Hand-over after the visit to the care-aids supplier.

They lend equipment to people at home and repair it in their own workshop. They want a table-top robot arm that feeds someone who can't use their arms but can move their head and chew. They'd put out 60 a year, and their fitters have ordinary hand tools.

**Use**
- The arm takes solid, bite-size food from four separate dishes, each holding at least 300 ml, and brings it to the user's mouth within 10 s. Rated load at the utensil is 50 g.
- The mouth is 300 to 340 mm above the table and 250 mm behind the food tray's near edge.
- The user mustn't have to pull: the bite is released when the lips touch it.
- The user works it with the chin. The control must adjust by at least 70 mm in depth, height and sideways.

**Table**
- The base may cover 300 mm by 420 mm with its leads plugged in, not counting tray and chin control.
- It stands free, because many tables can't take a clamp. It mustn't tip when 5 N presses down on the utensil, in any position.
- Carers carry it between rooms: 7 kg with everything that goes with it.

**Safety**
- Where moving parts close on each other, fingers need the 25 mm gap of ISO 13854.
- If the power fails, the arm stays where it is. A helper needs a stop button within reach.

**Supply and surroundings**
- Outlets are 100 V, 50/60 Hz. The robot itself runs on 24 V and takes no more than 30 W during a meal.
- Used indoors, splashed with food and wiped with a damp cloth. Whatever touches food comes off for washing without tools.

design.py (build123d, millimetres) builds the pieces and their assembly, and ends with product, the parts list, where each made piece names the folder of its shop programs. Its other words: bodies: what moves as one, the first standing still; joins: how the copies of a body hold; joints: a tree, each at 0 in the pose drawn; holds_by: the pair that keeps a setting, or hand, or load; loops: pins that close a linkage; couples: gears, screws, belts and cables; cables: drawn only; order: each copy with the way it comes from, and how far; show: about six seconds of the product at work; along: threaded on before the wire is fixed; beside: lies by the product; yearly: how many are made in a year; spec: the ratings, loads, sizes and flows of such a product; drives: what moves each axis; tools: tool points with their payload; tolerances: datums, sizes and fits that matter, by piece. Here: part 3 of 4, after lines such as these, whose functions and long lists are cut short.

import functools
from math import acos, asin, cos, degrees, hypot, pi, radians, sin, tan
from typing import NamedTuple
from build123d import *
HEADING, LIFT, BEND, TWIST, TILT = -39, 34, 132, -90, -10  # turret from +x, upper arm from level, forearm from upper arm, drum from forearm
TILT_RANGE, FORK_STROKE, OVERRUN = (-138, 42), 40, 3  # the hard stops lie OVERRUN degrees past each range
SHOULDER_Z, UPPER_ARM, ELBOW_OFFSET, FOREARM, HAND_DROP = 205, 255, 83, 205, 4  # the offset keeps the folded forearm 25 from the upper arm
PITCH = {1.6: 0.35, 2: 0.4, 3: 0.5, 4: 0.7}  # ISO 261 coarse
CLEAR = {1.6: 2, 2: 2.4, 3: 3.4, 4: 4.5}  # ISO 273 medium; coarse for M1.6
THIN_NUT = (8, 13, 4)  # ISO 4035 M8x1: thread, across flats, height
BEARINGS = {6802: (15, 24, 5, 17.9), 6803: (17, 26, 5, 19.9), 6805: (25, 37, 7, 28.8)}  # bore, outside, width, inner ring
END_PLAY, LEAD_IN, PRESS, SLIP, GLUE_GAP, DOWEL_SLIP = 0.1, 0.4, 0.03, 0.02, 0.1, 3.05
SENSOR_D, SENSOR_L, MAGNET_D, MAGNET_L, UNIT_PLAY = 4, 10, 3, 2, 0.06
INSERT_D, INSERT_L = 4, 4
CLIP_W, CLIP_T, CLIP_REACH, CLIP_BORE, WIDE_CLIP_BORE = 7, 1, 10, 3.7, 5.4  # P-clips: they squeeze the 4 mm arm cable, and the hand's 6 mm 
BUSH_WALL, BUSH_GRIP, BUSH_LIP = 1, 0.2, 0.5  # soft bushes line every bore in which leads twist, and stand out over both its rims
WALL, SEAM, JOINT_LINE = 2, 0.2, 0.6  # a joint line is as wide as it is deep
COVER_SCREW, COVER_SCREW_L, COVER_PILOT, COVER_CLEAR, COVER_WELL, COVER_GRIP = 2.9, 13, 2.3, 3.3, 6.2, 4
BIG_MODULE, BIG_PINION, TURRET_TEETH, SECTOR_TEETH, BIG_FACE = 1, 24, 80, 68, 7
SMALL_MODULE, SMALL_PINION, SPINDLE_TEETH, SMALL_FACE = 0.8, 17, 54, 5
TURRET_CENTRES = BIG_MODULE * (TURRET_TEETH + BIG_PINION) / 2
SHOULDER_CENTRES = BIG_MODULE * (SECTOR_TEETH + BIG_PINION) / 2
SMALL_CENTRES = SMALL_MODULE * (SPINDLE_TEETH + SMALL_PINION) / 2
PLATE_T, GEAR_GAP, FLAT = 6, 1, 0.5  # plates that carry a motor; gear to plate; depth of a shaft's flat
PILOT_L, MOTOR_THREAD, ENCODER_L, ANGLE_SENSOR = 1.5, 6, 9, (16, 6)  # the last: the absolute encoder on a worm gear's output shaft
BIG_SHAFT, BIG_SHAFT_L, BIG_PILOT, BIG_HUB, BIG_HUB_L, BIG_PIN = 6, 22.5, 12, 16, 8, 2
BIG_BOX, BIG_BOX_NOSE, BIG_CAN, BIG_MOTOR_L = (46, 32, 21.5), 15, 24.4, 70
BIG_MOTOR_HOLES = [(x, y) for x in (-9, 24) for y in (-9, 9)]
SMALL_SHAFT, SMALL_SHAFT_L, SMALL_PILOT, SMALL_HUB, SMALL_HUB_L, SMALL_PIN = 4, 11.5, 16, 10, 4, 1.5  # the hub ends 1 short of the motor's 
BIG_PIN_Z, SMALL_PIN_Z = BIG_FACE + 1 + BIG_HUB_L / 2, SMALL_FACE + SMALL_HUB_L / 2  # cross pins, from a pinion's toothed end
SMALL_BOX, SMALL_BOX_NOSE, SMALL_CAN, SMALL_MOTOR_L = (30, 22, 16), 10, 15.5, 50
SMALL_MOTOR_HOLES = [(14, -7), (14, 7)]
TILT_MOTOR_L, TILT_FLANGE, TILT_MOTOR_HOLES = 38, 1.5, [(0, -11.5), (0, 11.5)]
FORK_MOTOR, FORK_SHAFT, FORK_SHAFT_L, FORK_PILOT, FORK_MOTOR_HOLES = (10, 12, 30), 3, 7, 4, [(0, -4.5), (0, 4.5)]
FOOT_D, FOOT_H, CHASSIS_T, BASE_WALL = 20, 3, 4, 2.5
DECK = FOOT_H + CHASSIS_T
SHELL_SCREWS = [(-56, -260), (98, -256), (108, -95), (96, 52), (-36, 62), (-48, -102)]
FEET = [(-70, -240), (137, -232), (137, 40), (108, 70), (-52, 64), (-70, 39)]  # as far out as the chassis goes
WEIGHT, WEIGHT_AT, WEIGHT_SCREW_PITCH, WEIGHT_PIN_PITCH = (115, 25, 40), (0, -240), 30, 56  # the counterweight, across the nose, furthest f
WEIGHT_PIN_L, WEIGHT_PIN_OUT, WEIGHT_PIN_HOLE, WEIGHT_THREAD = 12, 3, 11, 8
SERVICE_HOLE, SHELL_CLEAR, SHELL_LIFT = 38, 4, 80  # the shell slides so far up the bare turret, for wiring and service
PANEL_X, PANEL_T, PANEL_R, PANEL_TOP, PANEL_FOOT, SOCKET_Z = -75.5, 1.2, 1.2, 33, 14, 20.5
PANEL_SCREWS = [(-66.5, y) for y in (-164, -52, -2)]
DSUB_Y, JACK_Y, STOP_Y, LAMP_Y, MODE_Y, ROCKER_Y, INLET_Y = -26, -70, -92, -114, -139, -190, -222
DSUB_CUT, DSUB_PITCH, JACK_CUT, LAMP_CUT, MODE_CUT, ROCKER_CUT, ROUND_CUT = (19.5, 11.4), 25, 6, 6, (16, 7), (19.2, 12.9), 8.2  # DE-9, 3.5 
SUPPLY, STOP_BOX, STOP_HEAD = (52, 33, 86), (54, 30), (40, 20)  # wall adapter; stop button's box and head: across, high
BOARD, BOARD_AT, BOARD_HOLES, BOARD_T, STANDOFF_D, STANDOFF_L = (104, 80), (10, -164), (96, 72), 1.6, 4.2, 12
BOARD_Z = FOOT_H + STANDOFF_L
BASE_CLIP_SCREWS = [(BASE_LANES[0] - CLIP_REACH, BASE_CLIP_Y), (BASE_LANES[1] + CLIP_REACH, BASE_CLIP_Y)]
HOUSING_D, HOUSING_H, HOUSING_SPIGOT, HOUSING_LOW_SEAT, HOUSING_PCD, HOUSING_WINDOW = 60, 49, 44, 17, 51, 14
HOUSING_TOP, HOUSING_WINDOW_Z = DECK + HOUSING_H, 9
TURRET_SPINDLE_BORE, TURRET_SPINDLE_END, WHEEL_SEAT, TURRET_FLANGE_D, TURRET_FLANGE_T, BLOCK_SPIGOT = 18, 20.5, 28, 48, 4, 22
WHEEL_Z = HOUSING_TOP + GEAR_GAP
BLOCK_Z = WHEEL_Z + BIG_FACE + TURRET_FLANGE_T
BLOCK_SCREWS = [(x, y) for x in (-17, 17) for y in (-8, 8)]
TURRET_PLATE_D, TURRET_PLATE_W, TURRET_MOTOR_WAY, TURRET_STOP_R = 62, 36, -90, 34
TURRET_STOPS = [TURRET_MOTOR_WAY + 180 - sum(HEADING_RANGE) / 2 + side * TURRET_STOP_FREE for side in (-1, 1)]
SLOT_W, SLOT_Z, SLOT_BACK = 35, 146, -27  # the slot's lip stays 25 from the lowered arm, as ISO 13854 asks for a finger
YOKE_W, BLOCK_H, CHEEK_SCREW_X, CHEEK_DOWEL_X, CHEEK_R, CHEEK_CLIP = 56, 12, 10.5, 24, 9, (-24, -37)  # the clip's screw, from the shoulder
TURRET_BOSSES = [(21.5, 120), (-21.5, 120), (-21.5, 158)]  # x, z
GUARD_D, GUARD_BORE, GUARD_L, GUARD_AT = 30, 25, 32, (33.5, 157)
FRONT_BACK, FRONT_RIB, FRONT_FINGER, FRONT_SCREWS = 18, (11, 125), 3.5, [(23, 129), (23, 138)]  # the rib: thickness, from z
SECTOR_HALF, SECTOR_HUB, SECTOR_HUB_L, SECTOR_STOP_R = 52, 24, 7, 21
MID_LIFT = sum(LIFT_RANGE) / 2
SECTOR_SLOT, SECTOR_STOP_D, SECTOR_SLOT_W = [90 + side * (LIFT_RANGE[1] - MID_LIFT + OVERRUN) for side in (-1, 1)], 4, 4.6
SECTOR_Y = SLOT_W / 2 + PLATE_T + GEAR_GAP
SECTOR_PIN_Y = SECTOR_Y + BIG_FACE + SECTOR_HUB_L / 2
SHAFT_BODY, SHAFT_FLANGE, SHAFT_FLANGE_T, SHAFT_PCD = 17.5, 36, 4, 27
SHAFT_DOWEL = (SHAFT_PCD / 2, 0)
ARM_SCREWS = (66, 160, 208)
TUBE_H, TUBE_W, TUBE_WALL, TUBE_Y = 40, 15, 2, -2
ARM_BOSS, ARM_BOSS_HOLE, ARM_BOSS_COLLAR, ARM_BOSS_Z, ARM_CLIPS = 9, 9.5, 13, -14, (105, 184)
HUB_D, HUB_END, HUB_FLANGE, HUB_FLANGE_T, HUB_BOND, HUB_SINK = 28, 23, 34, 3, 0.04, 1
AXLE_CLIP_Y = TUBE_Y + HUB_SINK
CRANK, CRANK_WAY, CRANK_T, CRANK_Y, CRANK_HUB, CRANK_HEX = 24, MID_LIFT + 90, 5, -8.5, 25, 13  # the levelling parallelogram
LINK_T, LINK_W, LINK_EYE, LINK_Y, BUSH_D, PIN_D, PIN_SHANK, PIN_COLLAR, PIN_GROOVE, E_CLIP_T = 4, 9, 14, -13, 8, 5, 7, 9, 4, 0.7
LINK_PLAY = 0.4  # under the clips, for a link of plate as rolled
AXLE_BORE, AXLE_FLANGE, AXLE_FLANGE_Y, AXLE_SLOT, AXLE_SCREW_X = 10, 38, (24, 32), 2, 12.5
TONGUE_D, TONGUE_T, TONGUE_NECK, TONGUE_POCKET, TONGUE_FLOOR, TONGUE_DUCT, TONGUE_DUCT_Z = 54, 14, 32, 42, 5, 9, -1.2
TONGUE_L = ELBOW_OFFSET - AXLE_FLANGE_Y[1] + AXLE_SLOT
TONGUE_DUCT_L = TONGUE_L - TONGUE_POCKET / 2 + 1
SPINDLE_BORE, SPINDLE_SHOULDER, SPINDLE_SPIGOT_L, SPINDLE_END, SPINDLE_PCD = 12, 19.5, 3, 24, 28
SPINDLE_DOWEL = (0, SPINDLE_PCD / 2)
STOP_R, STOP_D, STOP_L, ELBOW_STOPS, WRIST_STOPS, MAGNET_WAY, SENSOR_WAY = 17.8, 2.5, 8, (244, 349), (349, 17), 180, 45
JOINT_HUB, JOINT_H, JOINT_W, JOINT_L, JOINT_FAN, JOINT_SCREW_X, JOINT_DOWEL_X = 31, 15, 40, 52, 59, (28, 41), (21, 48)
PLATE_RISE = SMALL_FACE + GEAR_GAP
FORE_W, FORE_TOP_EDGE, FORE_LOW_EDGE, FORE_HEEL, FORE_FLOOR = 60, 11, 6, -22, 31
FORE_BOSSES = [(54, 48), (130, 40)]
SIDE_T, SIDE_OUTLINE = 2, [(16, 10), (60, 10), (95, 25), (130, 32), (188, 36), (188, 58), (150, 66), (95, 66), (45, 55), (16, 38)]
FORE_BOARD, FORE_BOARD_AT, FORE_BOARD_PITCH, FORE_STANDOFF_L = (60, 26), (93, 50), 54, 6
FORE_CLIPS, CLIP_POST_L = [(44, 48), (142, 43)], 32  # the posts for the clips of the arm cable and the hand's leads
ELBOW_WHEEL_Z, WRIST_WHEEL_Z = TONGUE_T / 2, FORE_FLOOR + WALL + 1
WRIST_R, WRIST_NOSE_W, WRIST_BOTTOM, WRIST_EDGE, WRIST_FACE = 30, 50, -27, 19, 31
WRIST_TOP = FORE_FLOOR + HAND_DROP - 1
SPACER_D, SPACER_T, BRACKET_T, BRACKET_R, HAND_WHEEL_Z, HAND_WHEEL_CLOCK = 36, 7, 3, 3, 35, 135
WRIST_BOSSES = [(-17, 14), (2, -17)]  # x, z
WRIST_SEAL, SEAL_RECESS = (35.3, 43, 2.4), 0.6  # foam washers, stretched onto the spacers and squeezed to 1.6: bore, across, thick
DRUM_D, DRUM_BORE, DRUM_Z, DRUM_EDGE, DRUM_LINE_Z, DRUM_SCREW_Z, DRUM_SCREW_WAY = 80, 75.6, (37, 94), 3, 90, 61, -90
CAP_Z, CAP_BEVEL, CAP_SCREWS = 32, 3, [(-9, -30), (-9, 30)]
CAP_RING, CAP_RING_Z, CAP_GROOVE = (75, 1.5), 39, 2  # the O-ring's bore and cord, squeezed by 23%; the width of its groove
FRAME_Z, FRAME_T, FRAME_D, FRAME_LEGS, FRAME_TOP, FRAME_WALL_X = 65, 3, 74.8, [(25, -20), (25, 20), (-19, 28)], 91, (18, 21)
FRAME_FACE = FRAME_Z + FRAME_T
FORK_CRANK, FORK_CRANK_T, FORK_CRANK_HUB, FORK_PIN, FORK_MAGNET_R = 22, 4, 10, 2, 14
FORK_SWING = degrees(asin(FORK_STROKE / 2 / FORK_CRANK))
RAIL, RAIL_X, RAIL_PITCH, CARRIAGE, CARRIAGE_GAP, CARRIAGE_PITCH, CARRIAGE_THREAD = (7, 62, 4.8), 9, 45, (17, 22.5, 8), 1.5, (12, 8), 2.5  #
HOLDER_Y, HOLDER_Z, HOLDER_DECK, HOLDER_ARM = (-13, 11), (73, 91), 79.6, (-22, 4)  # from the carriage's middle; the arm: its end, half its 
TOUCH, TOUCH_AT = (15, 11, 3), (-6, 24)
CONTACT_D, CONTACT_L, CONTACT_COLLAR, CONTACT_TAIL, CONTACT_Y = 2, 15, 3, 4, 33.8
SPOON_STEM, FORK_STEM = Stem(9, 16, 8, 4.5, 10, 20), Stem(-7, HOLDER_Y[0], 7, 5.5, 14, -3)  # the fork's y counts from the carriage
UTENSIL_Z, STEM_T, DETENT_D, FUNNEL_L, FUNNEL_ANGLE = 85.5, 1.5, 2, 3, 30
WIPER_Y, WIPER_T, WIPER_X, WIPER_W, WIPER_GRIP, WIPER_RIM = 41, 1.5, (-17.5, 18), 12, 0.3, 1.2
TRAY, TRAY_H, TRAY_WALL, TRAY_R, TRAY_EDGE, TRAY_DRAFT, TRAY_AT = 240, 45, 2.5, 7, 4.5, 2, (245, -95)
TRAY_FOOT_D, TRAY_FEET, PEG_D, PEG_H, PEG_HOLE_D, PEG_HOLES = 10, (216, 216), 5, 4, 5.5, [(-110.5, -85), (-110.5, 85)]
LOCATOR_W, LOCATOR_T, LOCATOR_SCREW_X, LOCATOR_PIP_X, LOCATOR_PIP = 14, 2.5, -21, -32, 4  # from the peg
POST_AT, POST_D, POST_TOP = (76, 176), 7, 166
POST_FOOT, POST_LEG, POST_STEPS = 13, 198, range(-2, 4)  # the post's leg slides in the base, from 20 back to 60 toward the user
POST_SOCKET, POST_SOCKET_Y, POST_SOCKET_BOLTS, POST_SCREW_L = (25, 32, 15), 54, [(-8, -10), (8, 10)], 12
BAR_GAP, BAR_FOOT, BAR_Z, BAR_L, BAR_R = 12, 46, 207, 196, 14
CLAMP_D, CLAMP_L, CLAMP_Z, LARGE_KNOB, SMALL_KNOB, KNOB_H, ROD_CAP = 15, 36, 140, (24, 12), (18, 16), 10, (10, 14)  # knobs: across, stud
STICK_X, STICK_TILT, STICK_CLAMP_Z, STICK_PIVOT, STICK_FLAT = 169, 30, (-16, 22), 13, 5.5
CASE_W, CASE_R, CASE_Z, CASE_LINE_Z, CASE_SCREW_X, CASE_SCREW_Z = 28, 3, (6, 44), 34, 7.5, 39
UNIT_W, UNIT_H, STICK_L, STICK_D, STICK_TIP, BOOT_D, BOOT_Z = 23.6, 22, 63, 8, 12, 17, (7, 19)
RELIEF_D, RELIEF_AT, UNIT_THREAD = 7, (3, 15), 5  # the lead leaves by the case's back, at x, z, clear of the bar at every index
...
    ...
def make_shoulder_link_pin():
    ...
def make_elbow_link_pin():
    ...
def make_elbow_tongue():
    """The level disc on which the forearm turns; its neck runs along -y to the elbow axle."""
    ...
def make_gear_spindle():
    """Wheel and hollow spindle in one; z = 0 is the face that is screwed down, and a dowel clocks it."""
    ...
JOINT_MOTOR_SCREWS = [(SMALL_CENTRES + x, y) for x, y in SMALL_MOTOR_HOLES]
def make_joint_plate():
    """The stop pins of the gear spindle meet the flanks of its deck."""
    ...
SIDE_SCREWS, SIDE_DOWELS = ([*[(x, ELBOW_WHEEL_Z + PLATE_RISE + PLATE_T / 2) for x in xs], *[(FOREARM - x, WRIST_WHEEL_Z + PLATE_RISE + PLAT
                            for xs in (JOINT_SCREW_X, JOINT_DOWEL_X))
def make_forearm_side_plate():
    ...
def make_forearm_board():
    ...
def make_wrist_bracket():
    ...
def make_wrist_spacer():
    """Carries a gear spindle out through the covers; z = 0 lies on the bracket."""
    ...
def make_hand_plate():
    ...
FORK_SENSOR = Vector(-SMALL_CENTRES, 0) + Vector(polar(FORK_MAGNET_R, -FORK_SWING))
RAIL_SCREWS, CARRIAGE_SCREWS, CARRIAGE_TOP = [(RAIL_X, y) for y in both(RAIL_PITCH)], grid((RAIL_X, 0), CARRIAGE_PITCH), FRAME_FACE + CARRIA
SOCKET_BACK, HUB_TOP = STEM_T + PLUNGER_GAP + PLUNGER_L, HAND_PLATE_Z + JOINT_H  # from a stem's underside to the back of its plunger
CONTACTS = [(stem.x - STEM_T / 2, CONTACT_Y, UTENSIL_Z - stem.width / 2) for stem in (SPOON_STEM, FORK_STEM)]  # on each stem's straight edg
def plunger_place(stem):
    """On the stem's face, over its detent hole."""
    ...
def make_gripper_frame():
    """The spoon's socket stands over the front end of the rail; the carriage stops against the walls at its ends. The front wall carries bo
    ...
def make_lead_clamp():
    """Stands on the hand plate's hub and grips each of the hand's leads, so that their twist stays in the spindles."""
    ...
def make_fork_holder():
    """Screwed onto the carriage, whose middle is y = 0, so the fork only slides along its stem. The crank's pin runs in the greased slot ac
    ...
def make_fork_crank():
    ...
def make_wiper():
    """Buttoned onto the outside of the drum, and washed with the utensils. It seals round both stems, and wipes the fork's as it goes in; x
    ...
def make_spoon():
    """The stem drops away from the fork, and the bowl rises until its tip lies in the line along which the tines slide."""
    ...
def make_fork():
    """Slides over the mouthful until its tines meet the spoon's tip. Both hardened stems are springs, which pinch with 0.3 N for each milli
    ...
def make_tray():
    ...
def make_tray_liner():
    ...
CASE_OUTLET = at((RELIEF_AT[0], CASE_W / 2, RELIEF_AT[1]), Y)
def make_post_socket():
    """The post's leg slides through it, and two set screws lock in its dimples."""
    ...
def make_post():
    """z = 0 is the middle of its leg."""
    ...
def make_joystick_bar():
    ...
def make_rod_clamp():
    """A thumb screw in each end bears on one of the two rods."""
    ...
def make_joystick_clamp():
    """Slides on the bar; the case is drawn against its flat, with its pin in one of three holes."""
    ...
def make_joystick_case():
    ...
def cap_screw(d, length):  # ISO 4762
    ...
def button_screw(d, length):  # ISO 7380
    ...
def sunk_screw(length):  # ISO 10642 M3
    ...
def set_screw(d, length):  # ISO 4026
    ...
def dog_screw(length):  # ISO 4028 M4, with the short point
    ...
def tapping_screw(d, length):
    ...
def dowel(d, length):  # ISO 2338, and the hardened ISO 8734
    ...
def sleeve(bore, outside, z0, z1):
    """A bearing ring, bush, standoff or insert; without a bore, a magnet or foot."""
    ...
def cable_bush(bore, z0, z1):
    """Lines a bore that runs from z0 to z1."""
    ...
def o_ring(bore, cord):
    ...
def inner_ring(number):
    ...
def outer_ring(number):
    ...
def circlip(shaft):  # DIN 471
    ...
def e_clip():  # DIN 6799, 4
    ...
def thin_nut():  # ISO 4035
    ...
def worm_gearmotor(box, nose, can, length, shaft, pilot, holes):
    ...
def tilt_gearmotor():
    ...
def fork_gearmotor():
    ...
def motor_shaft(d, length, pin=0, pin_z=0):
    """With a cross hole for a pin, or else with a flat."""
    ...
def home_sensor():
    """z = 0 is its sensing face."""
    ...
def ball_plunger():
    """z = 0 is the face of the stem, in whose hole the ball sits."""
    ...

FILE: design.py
def guide_rail():
    with BuildPart() as rail:
        Box(*RAIL, align=ON_BASE)
        for side in (-1, 1):
            block(both(1.2, side * RAIL[0] / 2), both(RAIL[1]), both(1.5, RAIL[2] - 1.6), CUT)
        with GridLocations(0, RAIL_PITCH / 3, 1, 4):
            Hole(3 / 2)
    return rail.part


def guide_carriage():
    with BuildPart() as carriage:
        block(both(CARRIAGE[0]), both(CARRIAGE[1]), (CARRIAGE_GAP, CARRIAGE[2]))
        block(both(RAIL[0] + UNIT_PLAY), both(CARRIAGE[1]), (0, RAIL[2] + UNIT_PLAY), CUT)
        for side in (-1, 1):
            block(both(1.2 - UNIT_PLAY, side * RAIL[0] / 2), both(CARRIAGE[1]), both(1.5 - UNIT_PLAY, RAIL[2] - 1.6))
        with GridLocations(*CARRIAGE_PITCH, 2, 2):
            disc(2, CARRIAGE[2] - CARRIAGE_THREAD, CARRIAGE[2], CUT)
    return carriage.part


def touch_sensor():
    with BuildPart() as sensor:
        Box(*TOUCH, align=ON_BASE)
        fillet(sensor.edges().filter_by(Axis.Z), 1)
    return sensor.part


def touch_contact():
    """z = 0 is the stem's edge, on which its sprung ball runs; the wire is soldered into the cup under its collar."""
    ball = 0.7 * CONTACT_D
    with BuildPart() as contact:
        disc(CONTACT_D, -CONTACT_L, -CONTACT_D)
        disc(ball, -CONTACT_L - CONTACT_TAIL, -ball / 2)
        disc(CONTACT_COLLAR, -CONTACT_L - 1, -CONTACT_L)
        with Locations((0, 0, -ball / 2)):
            Sphere(ball / 2 - 0.01)
    return contact.part


def p_clip(bore):
    """z = 0 lies on what it is screwed to; the loop is on +y."""
    with BuildPart() as clip:
        block(both(CLIP_W), (-4, CLIP_REACH), (0, CLIP_T))
        with Locations(at((0, CLIP_REACH, bore / 2 + CLIP_T), X)):
            disc(bore + 2 * CLIP_T, *both(CLIP_W))
            disc(bore, *both(CLIP_W), CUT)
        disc(CLEAR[3], 0, CLIP_T, CUT)
    return clip.part

def power_supply():  # its blades as JIS C 8303 and NEMA 1-15; the lead leaves at z = 0
    width, height, length = SUPPLY
    with BuildPart() as supply:
        block(both(width), both(height), (12, 12 + length))
        fillet(supply.edges(), 4)
        Cone(3, 5, 12, align=ON_BASE)
        with GridLocations(12.7, 0, 2, 1):
            block(both(1.5), both(6.3), (12 + length, 28 + length))
    return supply.part


def stop_box():
    with BuildPart() as box:
        disc(STOP_BOX[0], 0, STOP_BOX[1])
        fillet(box.edges().sort_by(Axis.Z)[-1], 4)
        with Locations(at((0, 0, STOP_LEAD_Z), -X)):
            disc(8, 0, STOP_BOX[0] / 2 + 10)
        disc(STOP_HEAD[0] / 2 + UNIT_PLAY, STOP_BOX[1] / 2, STOP_BOX[1], CUT)
    return box.part


STOP_LEAD_Z = 8


def stop_head():
    top = STOP_BOX[1] + STOP_HEAD[1]
    with BuildPart() as head:
        disc(STOP_HEAD[0], top - STOP_HEAD[1] / 2, top)
        fillet(head.edges().sort_by(Axis.Z)[-1], 7)
        disc(STOP_HEAD[0] / 2, STOP_BOX[1] / 2, top)
    return head.part


def snap_in(cut, depth):
    """The body, bezel and barbs of a part that snaps into the panel; z = 0 is the panel's face."""
    block(both(cut[0] - 0.2), both(cut[1] - 0.2), (-depth, 0))
    block(both(cut[0] + 1.8), both(cut[1] + 2.1), (0, 2))
    block(both(cut[0] + 0.8), both(cut[1] / 2), (-PANEL_T - 2, -PANEL_T - 0.05))


def rocker_switch():
    with BuildPart() as switch:
        snap_in(ROCKER_CUT, 11)
        with BuildSketch(Plane.XZ):
            Polygon((-8.3, 2), (8.3, 2), (8.3, 5), (0, 3), (-8.3, 3), align=None)
        extrude(amount=5, both=True)
        with GridLocations(7, 0, 2, 1):
            block(both(0.8), both(4.8), (-17, -11))
    return switch.part


def mode_switch():
    with BuildPart() as switch:
        snap_in(MODE_CUT, 9)
        block(both(4), both(4), (2, 5))
        with GridLocations(4, 0, 3, 1):
            block(both(0.5), both(2), (-12, -9))
    return switch.part


def round_socket(bore):
    """The supply's socket, for a 5.5 x 2.1 barrel plug, or the stop button's."""
    with BuildPart() as inlet:
        disc(THIN_NUT[0] + 3, 0, 2)
        disc(THIN_NUT[0], -8, 0)
        disc(THIN_NUT[0] - 1.5, -SOCKET_DEPTH, -8)
        disc(bore, -7.5, 2, CUT)
    return inlet.part


def round_plug(barrel):
    with BuildPart() as plug:
        disc(barrel, -7.5, 2)
        disc(10, 2, 22)
        with Locations((0, 0, 22)):
            Cone(4.5, 2.8, PLUG_L - 22, align=ON_BASE)
    return plug.part


PLUG_L, SOCKET_DEPTH, INLET_BORE, STOP_BORE = 38, 13, 5.5, 4.5


def dsub_face(z0, z1, inset=0):
    with BuildSketch(Plane.XY.offset(z0), mode=Mode.PRIVATE) as face:
        Trapezoid(17.4 - 2 * inset, 8.4 - 2 * inset, 80)
        fillet(face.vertices(), 2.4 - inset)
    return extrude(face.sketch, z1 - z0, mode=Mode.PRIVATE)


def dsub_socket():  # DE-9
    with BuildPart() as connector:
        block(both(31), both(12.5), (-PANEL_T - 3, -PANEL_T))
        add(dsub_face(-10, 4.8))
        add(dsub_face(-1, 4.8, 0.5), mode=CUT)
        with GridLocations(DSUB_PITCH, 0, 2, 1):
            Hole(3 / 2)
    return connector.part


def dsub_plug():
    with BuildPart() as plug:
        with BuildSketch(Plane.XZ):
            Polygon((-15.5, 4.8), (15.5, 4.8), (15.5, 16), (7, PLUG_L), (-7, PLUG_L), (-15.5, 16), align=None)
        extrude(amount=7, both=True)
        fillet(plug.edges(), 1.5)
        add(dsub_face(-1, 4.8, 0.5))
    return plug.part


def jack_socket():
    with BuildPart() as jack:
        block(both(9), both(9), (-PANEL_T - 12, -PANEL_T))
        disc(JACK_CUT, -PANEL_T, 3.2)
        disc(3.6, -10, 3.2, CUT)
    return jack.part


def panel_lamp():
    with BuildPart() as lamp:
        disc(LAMP_CUT + 1.5, 0, 2)
        fillet(lamp.edges().sort_by(Axis.Z)[-1], 1.5)
        disc(LAMP_CUT - 0.2, -12, 0)
        block(both(LAMP_CUT + 0.8), both(2), (-PANEL_T - 2, -PANEL_T - 0.05))
    return lamp.part


def blanking_plug():
    with BuildPart() as plug:
        disc(SERVICE_HOLE + 4, -1.5, 0)
        disc(SERVICE_HOLE - 0.2, 0, CHASSIS_T + 0.1)
        with Locations((0, 0, CHASSIS_T + 0.1)):
            Cone(SERVICE_HOLE / 2 + 0.4, SERVICE_HOLE / 2 - 0.3, 1.5, align=ON_BASE)
        disc(SERVICE_HOLE - 2.6, 0, 2 * CHASSIS_T, CUT)
    return plug.part


# ================================================================ bought fittings of the joystick
@functools.cache
def star_knob(across, stud):
    with BuildPart() as knob:
        with BuildSketch(Plane.XY.offset(4)) as star:
            Circle(across / 2)
            with PolarLocations(0.66 * across, 5):
                Circle(across / 4, mode=CUT)
            fillet(star.vertices(), across / 12)
        extrude(amount=KNOB_H - 4)
        fillet(knob.edges().group_by(Axis.Z)[-1], 1)
        disc(10, 0, 4)
        disc(4, -stud, 0)
        disc(DOG[0], -stud - DOG[1], -stud)
    return knob.part


def rod_cap():
    """z = 0 is the rod's end."""
    with BuildPart() as cap:
        disc(ROD_CAP[0], 2 - ROD_CAP[1], 2)
        fillet(cap.edges().sort_by(Axis.Z)[-1], 2)
        disc(POST_D - 0.4, -ROD_CAP[1], 0, CUT)
    return cap.part


STICK_BALL, STICK_SWING = 10, 25
CASE_SCREWS = [(x, -CASE_W / 2, CASE_SCREW_Z) for x in both(2 * CASE_SCREW_X)]


def joystick_base():
    """z = 0 is the stick's pivot, at the top of the case."""
    with BuildPart() as base:
        block(both(UNIT_W), both(UNIT_W), (-UNIT_H, 0))
        Cone(UNIT_W / 2 - 1, STICK_BALL / 2 + 1, 2.5, align=ON_BASE)
        Sphere((STICK_BALL + UNIT_PLAY) / 2, mode=CUT)
        with Locations(*[at((x, -UNIT_W / 2, z - CASE_Z[1]), -Y) for x, _, z in CASE_SCREWS]):
            disc(2, -UNIT_THREAD, 0, CUT)
    return base.part


def joystick_stick():
    with BuildPart() as stick:
        Sphere(STICK_BALL / 2)
        disc(STICK_D / 2, 0, BOOT_Z[0])
        with BuildSketch(Plane.XZ):  # its sleeve flares into a boot over the ball
            with BuildLine():
                rim, neck, end = (BOOT_D / 2, BOOT_Z[0]), (STICK_D / 2, BOOT_Z[1]), STICK_L - STICK_TIP / 2
                Polyline(neck, (neck[0], end), (0, end), (0, rim[1]), rim)
                TangentArc(neck, rim, tangent=-Y)
            make_face()
        revolve(axis=Axis.Z)
        with Locations((0, 0, end)):
            Sphere(STICK_TIP / 2)
    return stick.part


# ================================================================ where each link stands in the serving pose
TURRET = Rot(0, 0, HEADING)
UPPER = TURRET * Pos(0, 0, SHOULDER_Z) * Rot(0, -LIFT, 0)
ELBOW = UPPER * Pos(UPPER_ARM, 0, 0) * Rot(0, LIFT, 0)
FORE = ELBOW * Pos(0, ELBOW_OFFSET, 0) * Rot(0, 0, BEND)
WRIST = FORE * Pos(FOREARM, 0, -HAND_DROP) * Rot(0, 0, TWIST)
HAND = WRIST * Rot(0, 90, 0) * Rot(0, 0, TILT)
OVER = at((0, 0, 0), -Z, X)  # turns a part upside down
ACROSS, FACING = at((0, 0, 0), Y, X), at((0, 0, 0), -Y, X)  # z toward the elbow's side, and away from it

TURRET_PLATE = Rot(0, 0, TURRET_MOTOR_WAY) * Pos(0, 0, HOUSING_TOP - PLATE_T)
TURRET_WHEEL = TURRET * Pos(0, 0, WHEEL_Z)
TURRET_BEARINGS = [Pos(0, 0, HOUSING_TOP - BEARINGS[6805][2]), Pos(0, 0, DECK + HOUSING_LOW_SEAT)]
MOTOR_CHEEK = TURRET * Pos(0, SLOT_W / 2 + PLATE_T, SHOULDER_Z) * FACING
LINK_CHEEK = TURRET * Pos(0, -SLOT_W / 2, SHOULDER_Z) * FACING
SECTOR = UPPER * Rot(0, MID_LIFT, 0) * Pos(0, SECTOR_Y, 0) * ACROSS
LARGE_MOTORS = [TURRET_PLATE * Pos(TURRET_CENTRES, 0, 0) * OVER, MOTOR_CHEEK * at((0, -SHOULDER_CENTRES, PLATE_T), Z, -Y)]
LARGE_PINIONS = [Pos(*polar(TURRET_CENTRES, TURRET_MOTOR_WAY), WHEEL_Z - 0.5) * Rot(0, 0, meshed(HEADING, TURRET_MOTOR_WAY, TURRET_TEETH, BIG_PINION)),
                 TURRET * Pos(0, SECTOR_Y - 0.5, SHOULDER_Z - SHOULDER_CENTRES) * ACROSS * Rot(0, 0, meshed(MID_LIFT - LIFT, 90, SECTOR_TEETH, BIG_PINION))]
TUBE = UPPER * Pos(0, TUBE_Y, 0) * ACROSS
HUB = UPPER * Pos(UPPER_ARM, 0, 0) * ACROSS
ARM_BEARINGS = [MOTOR_CHEEK * Pos(0, 0, PLATE_T - BEARINGS[6802][2]), LINK_CHEEK, HUB * Pos(0, 0, AXLE_CLIP_Y), HUB * Pos(0, 0, HUB_END - BEARINGS[6802][2])]
LEVEL_CRANK = ELBOW * Pos(0, CRANK_Y, 0) * Rot(0, -CRANK_WAY, 0) * ACROSS
LINK = TURRET * Pos(LINK_PIN[0], LINK_Y, SHOULDER_Z + LINK_PIN[1]) * Rot(0, -LIFT, 0) * ACROSS
LINK_PINS = [LINK * Rot(0, 0, 90), LINK * Pos(UPPER_ARM, 0, LINK_T) * Rot(0, 0, 90) * OVER]

JOINTS = [FORE * Pos(0, 0, ELBOW_WHEEL_Z), FORE * Pos(FOREARM, 0, WRIST_WHEEL_Z) * Rot(0, 0, 180), HAND * Pos(0, 0, HAND_WHEEL_Z)]  # elbow, wrist, tilt; x toward the motor
WHEEL_TURNS = (-BEND, TWIST - 180, HAND_WHEEL_CLOCK - TILT)
SPINDLES = [joint * Rot(0, 0, turn) for joint, turn in zip(JOINTS, WHEEL_TURNS)]
PLATES = [joint * Pos(0, 0, PLATE_RISE) for joint in JOINTS]
JOINT_BEARINGS = [plate * Pos(0, 0, z) for plate in PLATES for z in (0, JOINT_H - BEARINGS[6803][2])]
SMALL_MOTORS = [plate * Pos(SMALL_CENTRES, 0, PLATE_T) for plate in PLATES]
SMALL_PINIONS = [joint * Pos(SMALL_CENTRES, 0, 0.5) * Rot(0, 0, meshed(turn, 0, SPINDLE_TEETH, SMALL_PINION)) for joint, turn in zip(JOINTS, WHEEL_TURNS)]
SIDES = [FORE * Pos(0, y, 0) * FACING for y in (JOINT_W / 2 + SIDE_T, -JOINT_W / 2)]
BOARD_SIDE = FORE * Pos(0, -JOINT_W / 2 - SIDE_T, 0) * ACROSS  # the outer face of the right side plate
FOREARM_BOARD = BOARD_SIDE * Pos(FORE_BOARD_AT[0], -FORE_BOARD_AT[1], FORE_STANDOFF_L)
MAIN_BOARD = Pos(*BOARD_AT, BOARD_Z)
WRIST_SEALS = [WRIST * Pos(0, 0, (WRIST_TOP - SEAL_RECESS + FORE_FLOOR + HAND_DROP) / 2), HAND * Pos(0, 0, (WRIST_FACE - SEAL_RECESS + CAP_Z) / 2)]
CLIP_POST_Y = CLIP_POST_L - JOINT_W / 2 - SIDE_T
CLIPS = [*[at((*screw, DECK), Z, heading) for screw, heading in zip(BASE_CLIP_SCREWS, (-Y, Y))], LINK_CHEEK * at(CHEEK_CLIP, -Z, -Y),
         *[UPPER * at((x, TUBE_Y, 0), -Y, -X) for x in ARM_CLIPS],
         *[FORE * at((x, CLIP_POST_Y, z), Y, heading) for (x, z), heading in zip(FORE_CLIPS, (X, -X))]]  # from the base outward; the last holds the hand's leads

FORK_DRIVE = HAND * Pos(-SMALL_CENTRES, 0, FRAME_Z)
FORK_ARM = FORK_DRIVE * Pos(0, 0, FRAME_T + 0.5) * Rot(0, 0, -FORK_SWING)
SLIDER = HAND * Pos(0, -FORK_STROKE / 2, 0)
SPOON, FORK = (frame * at((stem.x, 0, UTENSIL_Z), -X, Z) for frame, stem in ((HAND, SPOON_STEM), (SLIDER, FORK_STEM)))
PLUNGERS = [HAND * plunger_place(SPOON_STEM), SLIDER * plunger_place(FORK_STEM)]
SENSORS = [PLATES[2] * Pos(*polar(STOP_R, SENSOR_WAY)), HAND * Pos(FORK_SENSOR.X, FORK_SENSOR.Y, FRAME_FACE) * OVER]
MAGNETS = [SPINDLES[2] * Pos(*polar(STOP_R, MAGNET_WAY), SMALL_FACE - MAGNET_L), FORK_ARM * Pos(FORK_MAGNET_R, 0, 0)]

BAR = Pos(POST_AT[0] + BAR_GAP, POST_AT[1], BAR_FOOT)
ROD_CLAMP = at((POST_AT[0] + BAR_GAP / 2, POST_AT[1], CLAMP_Z), X, Z)
STICK_CLAMP = Pos(STICK_X, POST_AT[1], BAR_Z) * Rot(-STICK_TILT, 0, 0)
CASE = STICK_CLAMP * Pos(STICK_FLAT + CASE_W / 2, 0, 0)
STICK = CASE * Pos(0, 0, CASE_Z[1])
TRAY_PLACE, STOP_BUTTON = Pos(*TRAY_AT, FOOT_H), Pos(-75, 145)  # the stop button is set wherever user or helper can reach it
WALL_PLUG = Pos(-125, 215, SUPPLY[1] / 2) * Rot(0, 0, 30) * ACROSS


def each(frame, points, z, part, turn=Pos()):
    """Copies of a part at points of a plane of the frame."""
    return [frame * Pos(x, y, z) * turn * part for x, y in points]


def sideways(frame, points, y, part):
    """Copies of a screw at points x, z of the frame, with their heads outward."""
    return [frame * at((x, y, z), Y if y > 0 else -Y) * part for x, z in points]


if __name__ == "__main__":
    WORLD, cover_screw, magnet = Pos(), tapping_screw(COVER_SCREW, COVER_SCREW_L), sleeve(0, MAGNET_D, 0, MAGNET_L)
    large_motor = worm_gearmotor(BIG_BOX, BIG_BOX_NOSE, BIG_CAN, BIG_MOTOR_L, BIG_SHAFT, BIG_PILOT, BIG_MOTOR_HOLES)
    small_motor = worm_gearmotor(SMALL_BOX, SMALL_BOX_NOSE, SMALL_CAN, SMALL_MOTOR_L, SMALL_SHAFT, SMALL_PILOT, SMALL_MOTOR_HOLES)
    large_pinion, small_pinion, gear_spindle = make_large_pinion(), make_small_pinion(), make_gear_spindle()
    joint_plate, side_plate, wrist_spacer = make_joint_plate(), make_forearm_side_plate(), make_wrist_spacer()
    locator, nut, clip, link_clip, plunger, cap = make_tray_locator(), thin_nut(), p_clip(CLIP_BORE), e_clip(), ball_plunger(), rod_cap()
    contact, post_screw = touch_contact(), dog_screw(POST_SCREW_L)
    small_shaft = motor_shaft(SMALL_SHAFT, SMALL_SHAFT_L, SMALL_PIN, SMALL_PIN_Z - SMALL_SHAFT_L)
    sunk, cheek = PLATE_T - 3.2, SLOT_W / 2 + PLATE_T  # what a counterbore leaves of a plate; the outer face of a cheek
    assembly = Compound(children=[
        Pos(0, 0, FOOT_H) * make_chassis(),  # Chassis-1
        *each(WORLD, FEET, FOOT_H, sleeve(0, FOOT_D, -FOOT_H, 0)),  # Foot
        Pos(*WEIGHT_AT, DECK) * make_counterweight(),  # Counterweight-1
        *each(WORLD, WEIGHT_PINS, DECK - WEIGHT_PIN_OUT, dowel(3, WEIGHT_PIN_L)),  # Counterweight dowel
        *each(WORLD, WEIGHT_SCREWS, FOOT_H, button_screw(4, 10), OVER),  # Counterweight screw
        Pos(0, 0, FOOT_H) * blanking_plug(),  # Blanking plug-1
        WORLD * make_base_shell(),  # Base shell-1
        *each(WORLD, SHELL_SCREWS, FOOT_H, cover_screw, OVER),  # Shell screw
        WORLD * make_socket_panel(),  # Socket panel-1
        *each(WORLD, PANEL_SCREWS, DECK + PANEL_T, button_screw(3, 5)),  # Panel screw
        socket(INLET_Y) * round_socket(INLET_BORE),  # Supply socket-1
        socket(STOP_Y) * round_socket(STOP_BORE),  # Stop socket-1
        *[socket(y, PANEL_T) * OVER * nut for y in (INLET_Y, STOP_Y)],  # Socket nut
        socket(INLET_Y) * round_plug(INLET_BORE),  # Supply plug-1
        socket(STOP_Y) * round_plug(STOP_BORE),  # Stop plug-1
        WALL_PLUG * power_supply(),  # Power supply-1
        STOP_BUTTON * stop_box(),  # Stop box-1
        STOP_BUTTON * stop_head(),  # Stop button-1
        socket(ROCKER_Y) * rocker_switch(),  # Power switch-1
        socket(MODE_Y) * mode_switch(),  # Mode switch-1
        socket(LAMP_Y) * panel_lamp(),  # Power lamp-1
        socket(JACK_Y) * jack_socket(),  # Jack socket-1
        socket(JACK_Y) * sleeve(JACK_CUT, 8, 0, 2),  # Jack nut-1
        socket(DSUB_Y) * dsub_socket(),  # Joystick socket-1
        *[socket(y) * button_screw(3, 5) for y in DSUB_SCREWS],  # Socket screw
        socket(DSUB_Y) * dsub_plug(),  # Joystick plug-1
        *each(WORLD, PEGS, FOOT_H, locator),  # Tray locator
        *each(WORLD, LOCATOR_SCREWS, FOOT_H - LOCATOR_T, sunk_screw(6), OVER),  # Locator screw
        *each(WORLD, grid(BOARD_AT, BOARD_HOLES), FOOT_H, sleeve(3, STANDOFF_D, 0, STANDOFF_L)),  # Main standoff
        MAIN_BOARD * make_main_board(),  # Main board-1
        *each(MAIN_BOARD, grid((0, 0), BOARD_HOLES), BOARD_T, button_screw(3, 6)),  # Board screw

        Pos(0, 0, DECK) * make_turret_housing(),  # Turret housing-1
        *each(WORLD, cross(HOUSING_PCD), FOOT_H, button_screw(4, 10), OVER),  # Housing screw
        at((0, 0, DECK + HOUSING_WINDOW_Z), X) * cable_bush(HOUSING_WINDOW, BEARINGS[6805][1] / 2, HOUSING_D / 2),  # Window bush-1
        *[place * outer_ring(6805) for place in TURRET_BEARINGS],  # Turret bearing outer ring
        *[place * inner_ring(6805) for place in TURRET_BEARINGS],  # Turret bearing inner ring
        TURRET_PLATE * make_turret_motor_plate(),  # Turret motor plate-1
        *each(TURRET_PLATE, cross(HOUSING_PCD), sunk, cap_screw(3, 8)),  # Motor plate screw
        *[place * large_motor for place in LARGE_MOTORS],  # Large gearmotor
        *[screw for place in LARGE_MOTORS for screw in each(place, BIG_MOTOR_HOLES, -sunk, cap_screw(3, 8), OVER)],  # Large motor screw
        *[place * Pos(0, 0, -PLATE_T - 0.5) * OVER * motor_shaft(BIG_SHAFT, BIG_SHAFT_L, BIG_PIN, -PLATE_T - 0.5 - BIG_PIN_Z) for place in LARGE_PINIONS],  # Large gearmotor shaft
        *[place * large_pinion for place in LARGE_PINIONS],  # Large pinion
        *[place * at((-BIG_HUB / 2, 0, BIG_PIN_Z), X) * dowel(BIG_PIN, BIG_HUB) for place in LARGE_PINIONS],  # Large pinion pin
        SENSORS[0] * home_sensor(),  # Home sensor-1
        *[place * magnet for place in MAGNETS],  # Home magnet
        TURRET_WHEEL * Pos(0, 0, BIG_FACE) * make_turret_spindle(),  # Turret spindle-1
        TURRET * cable_bush(TURRET_SPINDLE_BORE, TURRET_SPINDLE_END, BLOCK_Z + 3),  # Turret bush-1
        TURRET_BEARINGS[1] * OVER * circlip(25),  # Turret circlip-1
        TURRET_WHEEL * make_turret_wheel(),  # Turret wheel-1
        *each(TURRET_WHEEL, [polar(TURRET_STOP_R, way) for way in TURRET_STOPS], BIG_FACE, dowel(3, 12), OVER),  # Turret stop pin
        TURRET * Pos(0, 0, BLOCK_Z) * make_yoke_block(),  # Yoke block-1
        *each(TURRET, BLOCK_SCREWS, BLOCK_Z + BLOCK_H - 4.2, cap_screw(4, 18)),  # Yoke screw

        MOTOR_CHEEK * make_motor_cheek(),  # Motor cheek-1
        LINK_CHEEK * make_link_cheek(),  # Link cheek-1
        *each(MOTOR_CHEEK, CHEEK_DOWELS, 0, dowel(3, 12)), *each(LINK_CHEEK, CHEEK_DOWELS, PLATE_T, dowel(3, 12), OVER),  # Cheek dowel
        *each(MOTOR_CHEEK, CHEEK_SCREWS, 0, button_screw(4, 12), OVER), *each(LINK_CHEEK, CHEEK_SCREWS, PLATE_T, button_screw(4, 12)),  # Cheek screw
        MOTOR_CHEEK * Pos(0, -SECTOR_STOP_R, PLATE_T) * OVER * dowel(SECTOR_STOP_D, 12),  # Shoulder stop pin-1
        *[place * outer_ring(6802) for place in ARM_BEARINGS],  # Arm bearing outer ring
        *[place * inner_ring(6802) for place in ARM_BEARINGS],  # Arm bearing inner ring
        UPPER * ACROSS * make_shoulder_shaft(),  # Shoulder shaft-1
        SECTOR * make_shoulder_sector(),  # Shoulder sector-1
        SECTOR * at((-SECTOR_HUB / 2, 0, SECTOR_PIN_Y - SECTOR_Y), X) * dowel(3, SECTOR_HUB),  # Sector pin-1
        TURRET * make_left_turret_cover(),  # Left turret cover-1
        TURRET * make_right_turret_cover(),  # Right turret cover-1
        *sideways(TURRET, TURRET_BOSSES, cheek + COVER_GRIP, cover_screw),  # Turret cover screw
        TURRET * make_turret_front(),  # Turret front-1
        TURRET * at((GUARD_AT[0], SLOT_W / 2 - GUARD_L - 0.5, GUARD_AT[1]), Y) * make_shoulder_guard(),  # Shoulder guard-1
        *sideways(TURRET, FRONT_SCREWS, -cheek, cover_screw),  # Front screw

        TUBE * make_upper_arm_tube(),  # Upper arm tube-1
        *each(TUBE, cross(SHAFT_PCD), TUBE_W - TUBE_WALL, cap_screw(3, 5), OVER),  # Tube screw with thread lock
        TUBE * Pos(*SHAFT_DOWEL, TUBE_W + SHAFT_FLANGE_T - 0.5) * OVER * dowel(3, 6),  # Tube dowel-1
        HUB * make_elbow_hub(),  # Elbow hub-1
        *[place * clip for place in CLIPS[:-1]],  # Harness clip
        CLIPS[-1] * p_clip(WIDE_CLIP_BORE),  # Hand lead clip-1
        *[place * Pos(0, 0, CLIP_T) * button_screw(3, 5) for place in CLIPS],  # Clip screw
        UPPER * make_upper_arm_top_cover(),  # Upper arm top cover-1
        UPPER * make_upper_arm_bottom_cover(),  # Upper arm bottom cover-1
        *each(UPPER, [(x, TUBE_Y + TUBE_W / 2) for x in ARM_SCREWS], ARM_BOSS_Z - COVER_GRIP, cover_screw, OVER),  # Arm cover screw
        LINK * make_level_link(),  # Level link-1
        *each(LINK, [(0, 0), (UPPER_ARM, 0)], 0, sleeve(PIN_D, BUSH_D, 0, LINK_T)),  # Link bush
        LINK_PINS[0] * make_shoulder_link_pin(),  # Shoulder link pin-1
        LINK_PINS[1] * make_elbow_link_pin(),  # Elbow link pin-1
        *[place * Pos(0, 0, LINK_T + LINK_PLAY) * link_clip for place in LINK_PINS],  # Link clip
        LEVEL_CRANK * make_level_crank(),  # Level crank-1
        ELBOW * Pos(0, CRANK_Y + CRANK_T / 2, SLIP - CRANK_HEX / 2 - 5) * OVER * set_screw(3, 5),  # Crank set screw-1
        ELBOW * ACROSS * make_elbow_axle(),  # Elbow axle-1
        ELBOW * ACROSS * cable_bush(AXLE_BORE, CRANK_Y, AXLE_FLANGE_Y[1] - AXLE_SLOT - BUSH_LIP),  # Axle bush-1
        ELBOW * Pos(0, AXLE_CLIP_Y, 0) * FACING * circlip(15),  # Axle circlip-1
        ELBOW * Pos(0, ELBOW_OFFSET, 0) * make_elbow_tongue(),  # Elbow tongue-1

        ELBOW * at((0, ELBOW_OFFSET - TONGUE_L, TONGUE_DUCT_Z), Y) * sleeve(TONGUE_DUCT - 2, TONGUE_DUCT + 0.2, 0, TONGUE_DUCT_L),  # Duct bush-1
        *each(ELBOW * ACROSS, [(x, 0) for x in both(2 * AXLE_SCREW_X)], AXLE_FLANGE_Y[0] + 3.2, cap_screw(3, 10), OVER),  # Tongue screw

        *[place * gear_spindle for place in SPINDLES],  # Gear spindle
        SPINDLES[0] * cable_bush(SPINDLE_BORE, -SPINDLE_SPIGOT_L, SPINDLE_END),  # Elbow bush-1
        *[place * Pos(*SPINDLE_DOWEL, SMALL_FACE) * OVER * dowel(3, 14) for place in SPINDLES],  # Spindle dowel
        *each(SPINDLES[0], cross(SPINDLE_PCD), -TONGUE_FLOOR, cap_screw(3, 10), OVER),  # Elbow spindle screw
        *[screw for place in SPINDLES[1:] for screw in each(place, cross(SPINDLE_PCD), -SPACER_T - BRACKET_T, cap_screw(3, 14), OVER)],  # Wrist spindle screw
        *[place * Pos(*polar(STOP_R, way)) * dowel(STOP_D, STOP_L) for place, ways in zip(SPINDLES, (ELBOW_STOPS, WRIST_STOPS, WRIST_STOPS)) for way in ways],  # Joint stop pin
        *[place * outer_ring(6803) for place in JOINT_BEARINGS],  # Joint bearing outer ring
        *[place * inner_ring(6803) for place in JOINT_BEARINGS],  # Joint bearing inner ring
        *[place * Pos(0, 0, JOINT_H) * circlip(17) for place in PLATES],  # Joint circlip
        *[place * joint_plate for place in PLATES[:2]],  # Joint plate
        *[place * small_motor for place in SMALL_MOTORS[:2]],  # Small gearmotor
        *[place * Pos(0, 0, SMALL_SHAFT_L) * small_shaft for place in SMALL_PINIONS[:2]],  # Small gearmotor shaft
        *[screw for place in PLATES[:2] for screw in each(place, JOINT_MOTOR_SCREWS, 0, cap_screw(3, 10), OVER)],  # Small motor screw
        *[place * small_pinion for place in SMALL_PINIONS],  # Small pinion
        *[place * at((-SMALL_HUB / 2, 0, SMALL_PIN_Z), X) * dowel(SMALL_PIN, SMALL_HUB) for place in SMALL_PINIONS],  # Small pinion pin
        *[place * side_plate for place in SIDES],  # Forearm side plate
        *[screw for y in both(JOINT_W + 2 * SIDE_T)[::-1] for screw in sideways(FORE, SIDE_SCREWS, y, button_screw(3, 8))],  # Side plate screw
        *[pin for y in both(JOINT_W + 2 * SIDE_T)[::-1] for pin in sideways(FORE, SIDE_DOWELS, y, OVER * dowel(3, 8))],  # Side plate dowel
        *each(FOREARM_BOARD, [(x, 0) for x in both(FORE_BOARD_PITCH)], -FORE_STANDOFF_L, sleeve(3, STANDOFF_D, 0, FORE_STANDOFF_L)),  # Forearm standoff
        *[place * Pos(0, 0, -CLIP_POST_L) * sleeve(3, STANDOFF_D, 0, CLIP_POST_L) for place in CLIPS[-2:]],  # Clip standoff
        FOREARM_BOARD * make_forearm_board(),  # Forearm board-1
        *each(FOREARM_BOARD, [(x, 0) for x in both(FORE_BOARD_PITCH)], BOARD_T, button_screw(3, 6)),  # Board screw
        FORE * make_left_forearm_cover(),  # Left forearm cover-1
        FORE * make_right_forearm_cover(),  # Right forearm cover-1
        *sideways(FORE, FORE_BOSSES, JOINT_W / 2 + SIDE_T + COVER_GRIP, cover_screw),  # Forearm cover screw

        WRIST * make_wrist_bracket(),  # Wrist bracket-1
        *[place * Pos(0, 0, -SPACER_T) * wrist_spacer for place in SPINDLES[1:]],  # Wrist spacer
        *[place * cable_bush(SPINDLE_BORE, 0.5 - SPACER_T - BRACKET_T, SPINDLE_END) for place in SPINDLES[1:]],  # Wrist bush
        *[place * sleeve(*WRIST_SEAL[:2], *both(WRIST_SEAL[2])) for place in WRIST_SEALS],  # Wrist seal
        WRIST * make_front_wrist_cover(),  # Front wrist cover-1
        WRIST * make_back_wrist_cover(),  # Back wrist cover-1
        *sideways(WRIST, WRIST_BOSSES, COVER_GRIP, cover_screw),  # Wrist cover screw

        PLATES[2] * make_hand_plate(),  # Hand plate-1
        SMALL_MOTORS[2] * tilt_gearmotor(),  # Tilt gearmotor-1
        SMALL_PINIONS[2] * Pos(0, 0, SMALL_SHAFT_L) * small_shaft,  # Tilt gearmotor shaft-1
        *each(SMALL_MOTORS[2], TILT_MOTOR_HOLES, TILT_FLANGE, cap_screw(2, 6)),  # Tilt motor screw
        HAND * make_hand_cap(),  # Hand cap-1
        HAND * Pos(0, 0, CAP_RING_Z) * o_ring(*CAP_RING),  # Cap O-ring-1
        HAND * Pos(0, 0, HUB_TOP) * make_lead_clamp(),  # Lead clamp-1
        *each(PLATES[2], CAP_SCREWS, PLATE_T, cover_screw),  # Cap screw
        HAND * make_gripper_frame(),  # Gripper frame-1
        *each(HAND, FRAME_LEGS, FRAME_FACE, cap_screw(3, 30)),  # Frame screw
        FORK_DRIVE * OVER * fork_gearmotor(),  # Fork gearmotor-1
        FORK_DRIVE * Rot(0, 0, 180 - FORK_SWING) * OVER * motor_shaft(FORK_SHAFT, FORK_SHAFT_L),  # Fork gearmotor shaft-1
        *each(FORK_DRIVE, FORK_MOTOR_HOLES, FRAME_T - 1.8, cap_screw(1.6, 3)),  # Fork motor screw
        SENSORS[1] * home_sensor(),  # Fork sensor-1
        FORK_ARM * make_fork_crank(),  # Fork crank-1
        FORK_ARM * at((FLAT - FORK_SHAFT / 2 - 3, 0, FORK_CRANK_T / 2), -X) * set_screw(2, 3),  # Fork crank set screw-1
        FORK_ARM * Pos(FORK_CRANK, 0, 0) * dowel(FORK_PIN, 8),  # Fork crank pin-1
        HAND * Pos(RAIL_X, 0, FRAME_FACE) * guide_rail(),  # Guide rail-1
        SLIDER * Pos(RAIL_X, 0, FRAME_FACE) * guide_carriage(),  # Guide carriage-1
        *each(HAND, RAIL_SCREWS, FRAME_Z, cap_screw(3, 6), OVER),  # Rail screw
        SLIDER * make_fork_holder(),  # Fork holder-1
        *each(SLIDER, CARRIAGE_SCREWS, HOLDER_DECK - 2.2, cap_screw(2, 3)),  # Slider screw
        *[HAND * Pos(place) * contact for place in CONTACTS],  # Touch contact
        *[place * plunger for place in PLUNGERS],  # Ball plunger
        HAND * Pos(*TOUCH_AT, FRAME_Z) * OVER * touch_sensor(),  # Touch sensor-1
        HAND * Pos(0, WIPER_Y + WIPER_T, UTENSIL_Z) * FACING * make_wiper(),  # Wiper-1
        HAND * make_hand_drum(),  # Hand drum-1
        HAND * DRUM_SCREW * Pos(0, 0, (FRAME_D - DRUM_D) / 2 - 0.1) * sleeve(3, INSERT_D, -INSERT_L, 0),  # Drum insert-1
        HAND * DRUM_SCREW * sunk_screw(8),  # Drum screw-1
        SPOON * make_spoon(),  # Spoon-1
        FORK * make_fork(),  # Fork-1

        TRAY_PLACE * make_tray(),  # Tray-1
        *each(TRAY_PLACE, grid((0, 0), TRAY_FEET), 0, sleeve(0, TRAY_FOOT_D, -FOOT_H, 0)),  # Tray foot
        TRAY_PLACE * Pos(0, 0, TRAY_WALL) * make_tray_liner(),  # Tray liner-1
        Pos(POST_AT[0], POST_SOCKET_Y, DECK) * make_post_socket(),  # Post socket-1
        *each(WORLD, POST_BOLTS, FOOT_H, button_screw(4, 10), OVER),  # Post socket screw
        *each(WORLD, POST_SCREWS, POST_FOOT + POST_D / 2 + POST_SCREW_L, post_screw),  # Post set screw
        Pos(*POST_AT, POST_FOOT) * make_post(),  # Post-1
        ROD_CLAMP * make_rod_clamp(),  # Rod clamp-1
        *[ROD_CLAMP * turn * Pos(0, 0, (BAR_GAP + POST_D) / 2 + LARGE_KNOB[1]) * star_knob(*LARGE_KNOB) for turn in (OVER, WORLD)],  # Large knob
        BAR * make_joystick_bar(),  # Joystick bar-1
        *[place * cap for place in (Pos(*POST_AT, POST_TOP), BAR * OVER, BAR * at((BAR_L, 0, BAR_Z - BAR_FOOT), X))],  # Rod cap
        STICK_CLAMP * make_joystick_clamp(),  # Joystick clamp-1
        *[STICK_CLAMP * place * star_knob(*SMALL_KNOB) for place in (at((0, 0, -POST_D / 2 - SMALL_KNOB[1]), -Z), at((-STICK_FLAT, 0, STICK_PIVOT), -X))],  # Small knob
        CASE * make_joystick_case(),  # Joystick case-1
        CASE * at((-CASE_W / 2, 0, STICK_PIVOT), -X) * sleeve(4, INSERT_D + 1, -5, 0),  # Case insert-1
        CASE * at((6 - CASE_W / 2, 0, STICK_PIVOT + INDEX_R), -X) * dowel(INDEX_D, 8),  # Index pin-1
        CASE * CASE_OUTLET * sleeve(4, RELIEF_D + 0.4, -WALL - 3, 2),  # Strain relief-1
        STICK * joystick_base(),  # Joystick base-1
        STICK * joystick_stick(),  # Joystick stick-1
        *[CASE * at(point, -Y) * cap_screw(2, 6) for point in CASE_SCREWS],  # Case screw
    ])


# ================================================================ the product
def point(frame, *xyz):
    return [round(v, 4) for v in (frame * Pos(*xyz)).position]


def way(frame, direction):
    return [round(v, 6) for v in (frame * Pos(*direction)).position - frame.position]


def copies(name, first, last=None):
    """Copies 1 to first of a piece, or first to last."""
    return [f"{name}-{k}" for k in (range(first, last + 1) if last else range(1, first + 1))]


def one(*names):
    return [f"{name}-1" for name in names]


def made(material, finish, *names, **more):
    return {name: {"folder": name.lower().replace(" ", "_"), "material": material, "finish": finish, **more} for name in names}


def bought(what, *names, **more):
    return {name: {"bought": what, **more} for name in names}


def thread(male, d, start, end, pitch=None):
    return {"male": male, "d": d, "pitch": pitch or PITCH[d], "from": list(start), "to": list(end)}


def face_threads(holes, d=3, depth=MOTOR_THREAD):
    return [thread(False, d, (x, y, 0), (x, y, depth)) for x, y in holes]


def gearmotor(what, name, grams, threads):
    return {**bought(what, name, finish="steel", material="steel", grams=grams, threads=threads), **bought(what, f"{name} shaft", finish="steel", material="steel")}


def stop_pin(name, d, length):
    return bought(f"hardened dowel pin ISO 8734 {d}x{length}", name, finish="steel", material="bearing steel 100Cr6")


def bush(name, sizes, grams):
    return bought(f"slit silicone cable bush {sizes}", name, finish="black rubber", material="silicone", grams=grams)


def knob(name, across, stud):
    return bought(f"star knob {across} with stainless dog-point stud M4x{stud}", name, finish="white plastic", material="PA6", grams=5, threads=[thread(True, 4, (0, 0, 0), (0, 0, -stud))])


ALUMINIUM, SHEET, GEAR_STEEL, WHITE, BLACK = "aluminium 6061-T6", "aluminium 5052-H32", "alloy steel 42CrMo4", "#f4f2ea paint", "black plastic"
GUIDE, STOP = "miniature ball guide MGN7C, stainless, rail 62 long tapped from below", "emergency stop button 24 V 2 A, latching, break contact, in its box"
SOCKET_THREAD = [thread(True, THIN_NUT[0], (0, 0, 0), (0, 0, -8), 1)]
JOYSTICK = "four-way joystick with microswitches 5 V, 1.5 N, centring spring and silicone chin tip"
PIECES = {
    **made("PA12", "#cfe8d2 paint", "Base shell"),
    **made("PA12", WHITE, "Left turret cover", "Right turret cover", "Turret front", "Upper arm top cover", "Upper arm bottom cover", "Left forearm cover", "Right forearm cover",
           "Front wrist cover", "Back wrist cover", "Hand cap", "Hand drum", "Joystick case", "Gripper frame", "Fork holder", "Tray locator"),  # a food-grade paint, which closes the pores
    **made("silicone", "#d5d2c8 plastic", "Shoulder guard", "Lead clamp"),
    **made("ABS", "#120d0b plastic", "Tray"),
    **made("PP", "#a8200f plastic", "Tray liner"),
    **made("mild steel S235", "zinc steel", "Level link"),
    **made("steel DC01", "#cfe8d2 paint", "Socket panel"),
    **made("FR4", "green plastic", "Main board", "Forearm board"),
    **made(GEAR_STEEL, "blackened steel", "Turret wheel", "Large pinion", "Small pinion", "Shoulder sector", "Gear spindle"),  # phosphated, and greased for life with an NSF H1 grease
    **made("stainless steel 303", "stainless steel", "Turret spindle", "Shoulder shaft", "Shoulder link pin", "Elbow link pin", "Post socket"),
    **made("stainless steel 420", "stainless steel", "Spoon", "Fork"),
    **made("stainless steel 304", "stainless steel", "Post", "Joystick bar"),
    **made(ALUMINIUM, "aluminium", "Turret housing", "Turret motor plate", "Yoke block", "Motor cheek", "Link cheek", "Upper arm tube", "Elbow hub", "Level crank", "Joint plate",
           "Wrist spacer", "Hand plate", "Fork crank", "Rod clamp", "Joystick clamp"),
    **made(ALUMINIUM, WHITE, "Elbow tongue"),
    **made("aluminium 7075-T6", "aluminium", "Elbow axle"),
    **made(SHEET, "aluminium", "Chassis", "Forearm side plate", "Wrist bracket"),
    **made("silicone", "#d5d2c8 plastic", "Wiper"),
    **made("mild steel S235", "zinc steel", "Counterweight"),

    **gearmotor("DC worm gear motor 24 V 14 W, 1.7 N m at 18 rpm and 0.58 A, 25 rpm free, self-locking, with encoder, slip clutch of 4 N m and three-turn absolute encoder on its output",
                "Large gearmotor", 190, face_threads(BIG_MOTOR_HOLES)),
    **gearmotor("DC worm gear motor 24 V 8 W, 0.7 N m at 22 rpm and 0.34 A, 36 rpm free, self-locking, with encoder, slip clutch of 1.2 N m and three-turn absolute encoder on its output",
                "Small gearmotor", 60, face_threads(SMALL_MOTOR_HOLES)),
    **gearmotor("DC planetary gear motor 16 mm, 24 V 1.5 W, 0.15 N m at 35 rpm, with encoder", "Tilt gearmotor", 31, []),
    **gearmotor("DC spur gear motor 12 mm, 24 V 1.5 W, 0.16 N m at 24 rpm, with encoder", "Fork gearmotor", 13, face_threads(FORK_MOTOR_HOLES, 1.6, 2.5)),
    **bought("Hall sensor 5 V in a threaded barrel M4x10, thread lock", "Home sensor", finish="brass", material="brass", grams=1, threads=[thread(True, SENSOR_D, (0, 0, 0), (0, 0, SENSOR_L))]),
    **bought("Hall sensor 5 V in a plain barrel 4 x 10", "Fork sensor", finish="brass", material="brass", grams=1),
    **bought("potted capacitive touch sensor 5 V, self-calibrating, for outside electrodes", "Touch sensor", finish=BLACK, material="PBT", grams=1),
    **bought(GUIDE, "Guide rail", finish="stainless steel", material="stainless steel 420", grams=13, threads=face_threads([(0, y) for y in both(RAIL_PITCH)], 3, RAIL[2])),
    **bought(GUIDE, "Guide carriage", finish="stainless steel", material="stainless steel 420", grams=10,
             threads=[thread(False, 2, (x, y, CARRIAGE[2]), (x, y, CARRIAGE[2] - CARRIAGE_THREAD)) for x, y in grid((0, 0), CARRIAGE_PITCH)]),
    **bought("medical wall adapter, class II with 2 x MOPP, fused, 100 to 240 V AC in, 24 V DC 2.5 A 60 W out", "Power supply", finish="white plastic", material="PC", grams=200),
    **bought("barrel plug 5.5 x 2.1 of the adapter's lead, 24 V 5 A", "Supply plug", finish="white plastic", material="PVC", grams=5),
    **bought("panel socket 5.5 x 2.1, 24 V 5 A", "Supply socket", finish=BLACK, material="PBT", grams=3, threads=SOCKET_THREAD),
    **bought(STOP, "Stop box", finish="yellow plastic", material="PC", grams=55), **bought(STOP, "Stop button", finish="red plastic", material="PC", grams=10),
    **bought("latching push-pull plug, two poles, 30 V 2 A", "Stop plug", finish="grey plastic", material="PBT", grams=5),
    **bought("latching push-pull panel socket, two poles, 30 V 2 A", "Stop socket", finish=BLACK, material="PBT", grams=3, threads=SOCKET_THREAD),
    **bought("snap-in rocker switch 250 V 6 A", "Power switch", finish=BLACK, material="PA6", grams=4),
    **bought("snap-in slide switch 5 V, three positions", "Mode switch", finish=BLACK, material="PA6", grams=2),
    **bought("snap-in LED indicator 6 mm, 5 V", "Power lamp", finish="green plastic", material="PC", grams=1),
    **bought("panel jack socket 3.5 mm, 5 V", "Jack socket", finish=BLACK, material="PBT", grams=2, threads=[thread(True, JACK_CUT, (0, 0, -PANEL_T), (0, 0, 3.2), 0.5)]),
    **bought("ring nut M6x0.5", "Jack nut", finish="blackened steel", material="brass", grams=0.4, threads=[thread(False, JACK_CUT, (0, 0, 0), (0, 0, 2), 0.5)]),
    **bought("D-sub socket DE-9 with M3 inserts", "Joystick socket", finish=BLACK, material="PBT", grams=6,
             threads=[thread(False, 3, (x, 0, -PANEL_T), (x, 0, -PANEL_T - 3)) for x in both(DSUB_PITCH)]),
    **bought("D-sub plug DE-9 with hood", "Joystick plug", finish="grey plastic", material="ABS", grams=14),
    **bought(JOYSTICK, "Joystick base", finish="grey plastic", material="PA6", grams=16,
             threads=[thread(False, 2, (x, -UNIT_W / 2, z - CASE_Z[1]), (x, UNIT_THREAD - UNIT_W / 2, z - CASE_Z[1])) for x, _, z in CASE_SCREWS]),
    **bought(JOYSTICK, "Joystick stick", finish="#9aa0a8 plastic", material="PA6", grams=4),
    **knob("Large knob", *LARGE_KNOB), **knob("Small knob", *SMALL_KNOB),
    **bought("push-on silicone end cap for 7 mm rod", "Rod cap", finish="white plastic", material="silicone", grams=1),
    **bought("snap-in blanking plug 38 mm", "Blanking plug", finish=BLACK, material="LDPE", grams=3),
